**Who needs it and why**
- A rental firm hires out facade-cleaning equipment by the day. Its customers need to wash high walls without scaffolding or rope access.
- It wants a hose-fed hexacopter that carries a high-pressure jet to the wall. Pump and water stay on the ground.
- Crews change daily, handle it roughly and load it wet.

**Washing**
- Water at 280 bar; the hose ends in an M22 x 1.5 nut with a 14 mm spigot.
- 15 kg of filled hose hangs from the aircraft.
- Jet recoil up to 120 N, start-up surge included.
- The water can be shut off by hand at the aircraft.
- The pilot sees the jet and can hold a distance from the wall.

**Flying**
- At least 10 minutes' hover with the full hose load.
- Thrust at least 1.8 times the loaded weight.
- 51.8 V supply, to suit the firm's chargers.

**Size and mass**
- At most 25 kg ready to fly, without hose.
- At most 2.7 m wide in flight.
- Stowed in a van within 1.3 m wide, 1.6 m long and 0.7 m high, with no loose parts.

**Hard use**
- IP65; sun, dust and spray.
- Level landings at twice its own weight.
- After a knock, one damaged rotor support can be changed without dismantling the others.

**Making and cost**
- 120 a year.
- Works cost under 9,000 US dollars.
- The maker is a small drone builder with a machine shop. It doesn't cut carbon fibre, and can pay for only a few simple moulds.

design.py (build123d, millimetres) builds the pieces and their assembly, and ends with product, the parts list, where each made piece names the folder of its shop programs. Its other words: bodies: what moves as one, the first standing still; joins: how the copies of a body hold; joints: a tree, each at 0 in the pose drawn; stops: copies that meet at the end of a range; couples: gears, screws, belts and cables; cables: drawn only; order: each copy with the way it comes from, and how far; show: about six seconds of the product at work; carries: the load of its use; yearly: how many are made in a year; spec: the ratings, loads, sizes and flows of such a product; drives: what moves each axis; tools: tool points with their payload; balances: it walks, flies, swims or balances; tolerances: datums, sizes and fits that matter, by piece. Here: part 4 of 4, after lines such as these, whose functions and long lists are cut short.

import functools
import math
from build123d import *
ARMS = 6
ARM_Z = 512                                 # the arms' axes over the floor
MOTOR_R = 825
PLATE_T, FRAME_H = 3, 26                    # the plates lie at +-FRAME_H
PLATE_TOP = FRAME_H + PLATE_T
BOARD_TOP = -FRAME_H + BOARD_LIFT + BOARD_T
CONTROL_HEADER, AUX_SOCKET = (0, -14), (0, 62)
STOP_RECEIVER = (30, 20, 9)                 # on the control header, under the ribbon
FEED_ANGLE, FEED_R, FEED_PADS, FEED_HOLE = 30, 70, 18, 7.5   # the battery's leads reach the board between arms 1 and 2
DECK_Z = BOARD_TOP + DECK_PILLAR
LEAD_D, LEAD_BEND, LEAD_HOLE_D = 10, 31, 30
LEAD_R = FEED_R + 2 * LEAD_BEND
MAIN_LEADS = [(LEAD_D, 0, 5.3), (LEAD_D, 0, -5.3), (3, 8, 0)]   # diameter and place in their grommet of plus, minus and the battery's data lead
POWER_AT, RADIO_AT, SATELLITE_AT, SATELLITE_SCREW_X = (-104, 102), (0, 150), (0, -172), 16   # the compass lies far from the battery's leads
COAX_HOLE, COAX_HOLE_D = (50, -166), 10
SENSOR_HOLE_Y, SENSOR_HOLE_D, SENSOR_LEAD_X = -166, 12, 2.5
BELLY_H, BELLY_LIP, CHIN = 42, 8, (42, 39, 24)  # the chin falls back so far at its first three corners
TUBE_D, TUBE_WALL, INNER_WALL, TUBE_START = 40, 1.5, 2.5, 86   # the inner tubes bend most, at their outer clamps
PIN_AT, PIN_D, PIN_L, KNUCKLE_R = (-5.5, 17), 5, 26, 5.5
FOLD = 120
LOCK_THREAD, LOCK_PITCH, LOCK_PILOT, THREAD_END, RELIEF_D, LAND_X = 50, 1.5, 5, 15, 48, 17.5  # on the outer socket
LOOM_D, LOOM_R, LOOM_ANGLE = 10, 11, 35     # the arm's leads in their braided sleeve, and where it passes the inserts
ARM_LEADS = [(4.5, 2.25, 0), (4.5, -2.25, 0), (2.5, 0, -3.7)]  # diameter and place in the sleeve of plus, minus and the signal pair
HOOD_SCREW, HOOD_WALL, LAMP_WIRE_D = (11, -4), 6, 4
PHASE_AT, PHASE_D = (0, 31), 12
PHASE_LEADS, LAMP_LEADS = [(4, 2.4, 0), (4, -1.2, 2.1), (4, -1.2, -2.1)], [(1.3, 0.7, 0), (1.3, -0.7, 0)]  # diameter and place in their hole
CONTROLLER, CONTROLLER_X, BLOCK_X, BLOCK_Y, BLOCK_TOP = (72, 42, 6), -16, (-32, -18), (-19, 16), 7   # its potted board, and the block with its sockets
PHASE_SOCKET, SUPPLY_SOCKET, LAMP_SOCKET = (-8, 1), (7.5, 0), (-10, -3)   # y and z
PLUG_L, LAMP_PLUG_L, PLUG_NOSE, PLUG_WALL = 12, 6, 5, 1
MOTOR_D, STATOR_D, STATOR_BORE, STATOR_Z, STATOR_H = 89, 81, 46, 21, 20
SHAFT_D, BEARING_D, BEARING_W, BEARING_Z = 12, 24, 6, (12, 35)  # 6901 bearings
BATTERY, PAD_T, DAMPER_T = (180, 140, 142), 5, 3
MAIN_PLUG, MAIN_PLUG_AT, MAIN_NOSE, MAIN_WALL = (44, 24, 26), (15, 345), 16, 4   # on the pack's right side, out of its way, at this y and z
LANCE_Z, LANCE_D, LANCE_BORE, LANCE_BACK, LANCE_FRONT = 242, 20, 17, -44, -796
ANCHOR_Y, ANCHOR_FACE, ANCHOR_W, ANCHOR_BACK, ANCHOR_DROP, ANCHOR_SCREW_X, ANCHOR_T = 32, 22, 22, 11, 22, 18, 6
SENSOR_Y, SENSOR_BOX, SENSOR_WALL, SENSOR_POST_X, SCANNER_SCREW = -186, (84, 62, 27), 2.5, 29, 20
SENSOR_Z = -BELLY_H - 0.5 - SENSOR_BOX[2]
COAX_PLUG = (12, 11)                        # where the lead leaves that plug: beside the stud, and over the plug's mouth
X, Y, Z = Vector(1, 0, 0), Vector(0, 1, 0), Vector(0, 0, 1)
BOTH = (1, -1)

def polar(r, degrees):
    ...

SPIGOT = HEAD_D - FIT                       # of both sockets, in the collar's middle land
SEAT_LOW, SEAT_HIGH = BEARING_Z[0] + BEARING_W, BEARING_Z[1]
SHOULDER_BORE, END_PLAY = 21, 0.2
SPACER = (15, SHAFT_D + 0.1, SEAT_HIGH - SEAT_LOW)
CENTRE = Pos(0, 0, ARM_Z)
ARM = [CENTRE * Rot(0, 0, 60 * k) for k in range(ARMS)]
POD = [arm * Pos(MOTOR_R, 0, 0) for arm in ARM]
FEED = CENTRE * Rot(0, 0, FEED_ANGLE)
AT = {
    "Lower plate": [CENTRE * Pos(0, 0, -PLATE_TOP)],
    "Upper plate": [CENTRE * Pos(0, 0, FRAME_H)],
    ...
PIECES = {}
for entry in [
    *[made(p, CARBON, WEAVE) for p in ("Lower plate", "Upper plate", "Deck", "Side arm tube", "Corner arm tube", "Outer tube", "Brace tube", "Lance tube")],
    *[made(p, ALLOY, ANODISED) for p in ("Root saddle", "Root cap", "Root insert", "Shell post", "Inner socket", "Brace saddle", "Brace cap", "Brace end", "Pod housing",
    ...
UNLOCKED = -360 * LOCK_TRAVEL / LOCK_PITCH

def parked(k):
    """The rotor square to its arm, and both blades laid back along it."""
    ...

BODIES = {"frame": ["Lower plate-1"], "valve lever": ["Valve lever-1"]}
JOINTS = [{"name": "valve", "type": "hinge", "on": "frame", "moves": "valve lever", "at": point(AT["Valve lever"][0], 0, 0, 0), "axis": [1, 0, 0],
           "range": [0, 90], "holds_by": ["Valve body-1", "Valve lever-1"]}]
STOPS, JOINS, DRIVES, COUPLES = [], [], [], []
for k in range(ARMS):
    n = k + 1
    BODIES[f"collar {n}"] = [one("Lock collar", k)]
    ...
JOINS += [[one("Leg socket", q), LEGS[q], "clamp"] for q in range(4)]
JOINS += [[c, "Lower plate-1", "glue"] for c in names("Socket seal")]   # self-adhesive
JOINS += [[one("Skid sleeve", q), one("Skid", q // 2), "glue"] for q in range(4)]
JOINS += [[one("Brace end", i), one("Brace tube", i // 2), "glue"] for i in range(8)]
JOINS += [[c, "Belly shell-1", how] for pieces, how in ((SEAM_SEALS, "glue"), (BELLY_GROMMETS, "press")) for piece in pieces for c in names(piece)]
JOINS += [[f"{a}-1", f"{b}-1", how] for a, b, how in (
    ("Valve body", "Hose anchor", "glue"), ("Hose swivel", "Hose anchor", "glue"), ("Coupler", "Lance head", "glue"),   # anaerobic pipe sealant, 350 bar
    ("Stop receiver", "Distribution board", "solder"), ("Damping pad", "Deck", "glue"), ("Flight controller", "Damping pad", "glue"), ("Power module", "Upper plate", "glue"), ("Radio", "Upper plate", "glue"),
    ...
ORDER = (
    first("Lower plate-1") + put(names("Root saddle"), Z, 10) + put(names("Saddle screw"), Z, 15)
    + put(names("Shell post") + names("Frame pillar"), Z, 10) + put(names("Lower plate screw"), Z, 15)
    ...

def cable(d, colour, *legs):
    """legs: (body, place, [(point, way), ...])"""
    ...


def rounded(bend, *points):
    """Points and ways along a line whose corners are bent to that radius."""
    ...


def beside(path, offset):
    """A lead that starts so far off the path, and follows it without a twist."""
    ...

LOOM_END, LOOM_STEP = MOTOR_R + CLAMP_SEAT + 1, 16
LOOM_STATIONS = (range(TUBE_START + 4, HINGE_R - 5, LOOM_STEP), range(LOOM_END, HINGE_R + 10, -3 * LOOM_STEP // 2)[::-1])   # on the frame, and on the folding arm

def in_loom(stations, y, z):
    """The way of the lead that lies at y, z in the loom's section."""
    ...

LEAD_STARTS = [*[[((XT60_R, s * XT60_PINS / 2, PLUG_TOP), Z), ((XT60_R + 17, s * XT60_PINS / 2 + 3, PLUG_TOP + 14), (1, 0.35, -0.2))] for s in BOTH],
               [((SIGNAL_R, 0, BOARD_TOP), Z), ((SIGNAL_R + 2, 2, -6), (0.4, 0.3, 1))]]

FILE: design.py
# In the pod each lead makes a turn, which lets the lid down 35 mm
SUPPLY_WAY = rounded(16, (LOOM_END - MOTOR_R, 0, 0), (-72, 0, 0), (-47, -24.5, 0), (16, -24.5, 0), (16, *SUPPLY_SOCKET), (BLOCK_X[1] + PLUG_L, *SUPPLY_SOCKET))
PHASE_WAY = rounded(14.5, (*PHASE_AT, STATOR_Z - 2), (*PHASE_AT, -3), (-59, 23, PHASE_SOCKET[1]), (-59, *PHASE_SOCKET), (BLOCK_X[0] - PLUG_L, *PHASE_SOCKET))
LAMP_WAY = rounded(5, (44.1, 0, HOOD_SCREW[1]), (27, 0, HOOD_SCREW[1]), (22, -1, 5), (-6, -3, 5), (-6, -16, 3), (8, -16, 0), (8, -4, -3), (-3, *LAMP_SOCKET),
                   (BLOCK_X[1] + LAMP_PLUG_L, *LAMP_SOCKET))
CABLES = []
for k in range(ARMS):
    arm = f"arm {k + 1}"
    CABLES.append(cable(LOOM_D, "black", *[(body, ARM[k], in_loom(stations, 0, 0)) for body, stations in zip(("frame", arm), LOOM_STATIONS)]))   # the sleeve
    for (d, y, z), colour, start in zip(ARM_LEADS, ("red", "black", "white"), LEAD_STARTS):
        CABLES.append(cable(d, colour, ("frame", ARM[k], start + in_loom(LOOM_STATIONS[0], y, z)), (arm, ARM[k], in_loom(LOOM_STATIONS[1], y, z)),
                            (arm, POD[k], beside(SUPPLY_WAY, (0, y, z))[1:])))
    CABLES += [cable(d, colour, (arm, POD[k], beside(PHASE_WAY, (u, v, 0)))) for (d, u, v), colour in zip(PHASE_LEADS, ("orange", "blue", "yellow"))]
    CABLES += [cable(d, colour, (arm, POD[k], beside(LAMP_WAY, (0, y, z)))) for (d, y, z), colour in zip(LAMP_LEADS, ("red", "black"))]

# The battery's leads hang 170 mm from the belly in a bow. The plug pulls straight out to the right, and then hangs beside the pack's way.
# They are soldered to the board on the bench and threaded down through the belly; their contacts then click into the plug.
CONTROL_Z, UNIT_Z, SCANNER_Y = DECK_Z + PLATE_T + DAMPER_T + 8, PLATE_TOP + 8, SENSOR_HOLE_Y
LEAD_AT, PLUG_BACK, BOW = polar(LEAD_R, FEED_ANGLE), BATTERY[0] / 2 + MAIN_PLUG[2], LEAD_BEND + 5
MAIN_WAY = rounded(BOW, (*LEAD_AT, ARM_Z - BELLY_H), (*LEAD_AT, ARM_Z - BELLY_H - 25), (PLUG_BACK + BOW, MAIN_PLUG_AT[0], MAIN_PLUG_AT[1] + 55),
                   (PLUG_BACK + BOW, *MAIN_PLUG_AT), (PLUG_BACK, *MAIN_PLUG_AT))
for d, x, y in MAIN_LEADS:
    outside = [(p, -way) for p, way in beside(MAIN_WAY, Vector(x, y).rotate(Axis.Z, FEED_ANGLE))[::-1]]
    if d == LEAD_D:
        inside = FEED, [((LEAD_R, y, BOARD_TOP), Z), ((LEAD_R - LEAD_BEND, y, BOARD_TOP + LEAD_BEND), -X), ((FEED_R, math.copysign(FEED_PADS / 2, y), BOARD_TOP), -Z)]
    else:
        inside = CENTRE, rounded(12, (*polar(LEAD_R + x, FEED_ANGLE), BOARD_TOP), (*polar(LEAD_R + x, FEED_ANGLE), CONTROL_Z), (12, 52, CONTROL_Z), (12, 33, CONTROL_Z))
    CABLES.append(cable(d, "black", ("frame", Pos(), outside), ("frame", *inside)))

POWER_SIDE, RADIO_FRONT = POWER_AT[0] + 27, RADIO_AT[1] - 26
for s, colour, plug_at in zip(BOTH, ("red", "black"), AT["Coax plug"][::-1]):
    CABLES.append(cable(2, colour, ("frame", CENTRE, beside(rounded(9, (*AUX_SOCKET, BOARD_TOP), (*AUX_SOCKET, UNIT_Z - 1), (-55, POWER_AT[1] - 2, UNIT_Z - 1),
                                                                    (POWER_SIDE, POWER_AT[1] - 2, UNIT_Z - 1)), X * (s * 2.5)))))
    x, y = s * COAX_HOLE[0], COAX_HOLE[1]
    CABLES.append(cable(2, "black", ("frame", CENTRE, rounded(7, (s * 35, RADIO_AT[1], UNIT_Z + 6), (x, RADIO_AT[1], UNIT_Z + 6), (x, y, UNIT_Z + 6), (x, y, -BELLY_H - 2))
                                     + [((s * 66, -215, -58), (s, -2, 0)), ((s * 84, -268, -14), (s * 0.4, -0.6, 1))]),
                        ("frame", plug_at, [((COAX_PLUG[0], 0, COAX_PLUG[1]), -X)])))
CABLES += [cable(d, colour, ("frame", CENTRE, path)) for d, colour, path in (
    (1.2, "grey", rounded(8, (*CONTROL_HEADER, BOARD_TOP + STOP_RECEIVER[2]), (*CONTROL_HEADER, 0), (0, -48, 15), (0, -48, CONTROL_Z), (0, -33, CONTROL_Z))),     # ribbon to the board
    (3, "black", rounded(10, (POWER_SIDE, POWER_AT[1] - 12, CONTROL_Z), (-62, POWER_AT[1] - 12, CONTROL_Z), (-12, 48, CONTROL_Z), (-12, 33, CONTROL_Z))),   # 5 V
    (3, "black", rounded(10, (POWER_SIDE, POWER_AT[1] + 10, UNIT_Z), (-22, POWER_AT[1] + 10, UNIT_Z), (-22, RADIO_FRONT, UNIT_Z))),            # 12 V
    (3, "black", rounded(10, (0, SATELLITE_AT[1] + 30, UNIT_Z - 2), (0, -120, UNIT_Z - 2), (12, -60, CONTROL_Z), (12, -33, CONTROL_Z))),        # satellite receiver
    (3, "black", [((0, RADIO_FRONT, CONTROL_Z + 2), -Y), ((0, 33, CONTROL_Z + 2), -Y)]),                                                       # radio
    (3, "black", rounded(10, (-SENSOR_LEAD_X, SCANNER_Y, SENSOR_Z), (-SENSOR_LEAD_X, SCANNER_Y, 14), (-6, -72, 14), (-12, -58, CONTROL_Z), (-12, -33, CONTROL_Z))),  # range sensor
    (3, "black", rounded(10, (SENSOR_LEAD_X, SENSOR_Y - 4.5, SENSOR_Z + 11), (SENSOR_LEAD_X, SCANNER_Y, SENSOR_Z + 11), (SENSOR_LEAD_X, SCANNER_Y, 14),
                         (6, -80, 14), (14, 50, 14), (14, 70, UNIT_Z), (14, RADIO_FRONT, UNIT_Z))))]                                           # camera


def rotors(turns):
    return {f"rotor {k + 1}": 360 * turns * (-1) ** k for k in range(ARMS)}


# The hinge pin must bring both spigots in line within the collar's play; shoulders and spacer must leave some of the bearings' end play
PIN_POSITION, STACK_PLACE = 0.05, 0.05

TOLERANCES = {
    **{socket: {"datums": [[0, 0, TUBE_D / 2], [side * LOCK_PILOT / 2, -SPIGOT / 2, 0]],
                "features": [{"at": [*PIN_AT, z], "size": "H7", "position": PIN_POSITION} for z in eyes]}
       for socket, side, eyes in (("Inner socket", -1, (PIN_L / 2, -PIN_L / 2)), ("Outer socket", 1, (0,)))},
    "Motor base": {"features": [{"at": [(SHOULDER_BORE + BEARING_D) / 4, 0, z], "place": STACK_PLACE} for z in (SEAT_LOW, SEAT_HIGH - END_PLAY)]},
    "Bearing spacer": {"datums": [[(SPACER[0] + SHAFT_D) / 4, 0, 0]], "features": [{"at": [(SPACER[0] + SHAFT_D) / 4, 0, SPACER[2]], "place": STACK_PLACE}]},
}
HOSE_KG, RECOIL = 15, 120
INLET_AT = [0, ANCHOR_Y, LANCE_Z - ANCHOR_DROP - 30]
product = {
    "name": "Facade washing hexacopter",
    "yearly": 120,
    "pieces": PIECES,
    "bodies": BODIES,
    "joins": JOINS,
    "joints": JOINTS,
    "stops": STOPS,
    "couples": COUPLES,
    "drives": DRIVES,
    "tools": [{"on": "Hose swivel-1", "at": INLET_AT, "payload_kg": HOSE_KG}],
    "balances": True,
    "cables": CABLES,
    "order": ORDER,
    "tolerances": TOLERANCES,
    "show": [{"move": rotors(5), "seconds": 2.5, "steady": True},
             {"move": {"valve": 90, **rotors(6)}, "seconds": 0.6},
             {"move": {j: a + rotors(6).get(j, 0) for k in range(ARMS) for j, a in parked(k).items()}, "seconds": 1},
             {"move": {f"lock {k + 1}.turn": UNLOCKED for k in range(ARMS)}, "seconds": 0.9},
             {"move": {f"fold {k + 1}": FOLD for k in range(ARMS)}, "seconds": 1.5}],
    "carries": [{"on": ["Hose swivel-1"], "newtons": round(HOSE_KG * 9.81)}],
    "spec": {
        "grams": 25500,                     # with some 800 of leads
        "volts": 51.8, "ip": 65,
        "mates": [["Hose swivel-1", "M22x1.5"]],
        "loads": [{"on": "Nozzle-1", "newtons": RECOIL, "way": [0, 1, 0]}, {"in": "Lance liner-1", "bar": 280}],
        "flows": [{"of": "water", "bar": 280, "in": INLET_AT, "out": [0, LANCE_FRONT - 62, LANCE_Z], "open": {"valve": 0}, "shut": {"valve": 90}, "bore": 1.2}],
    },
}
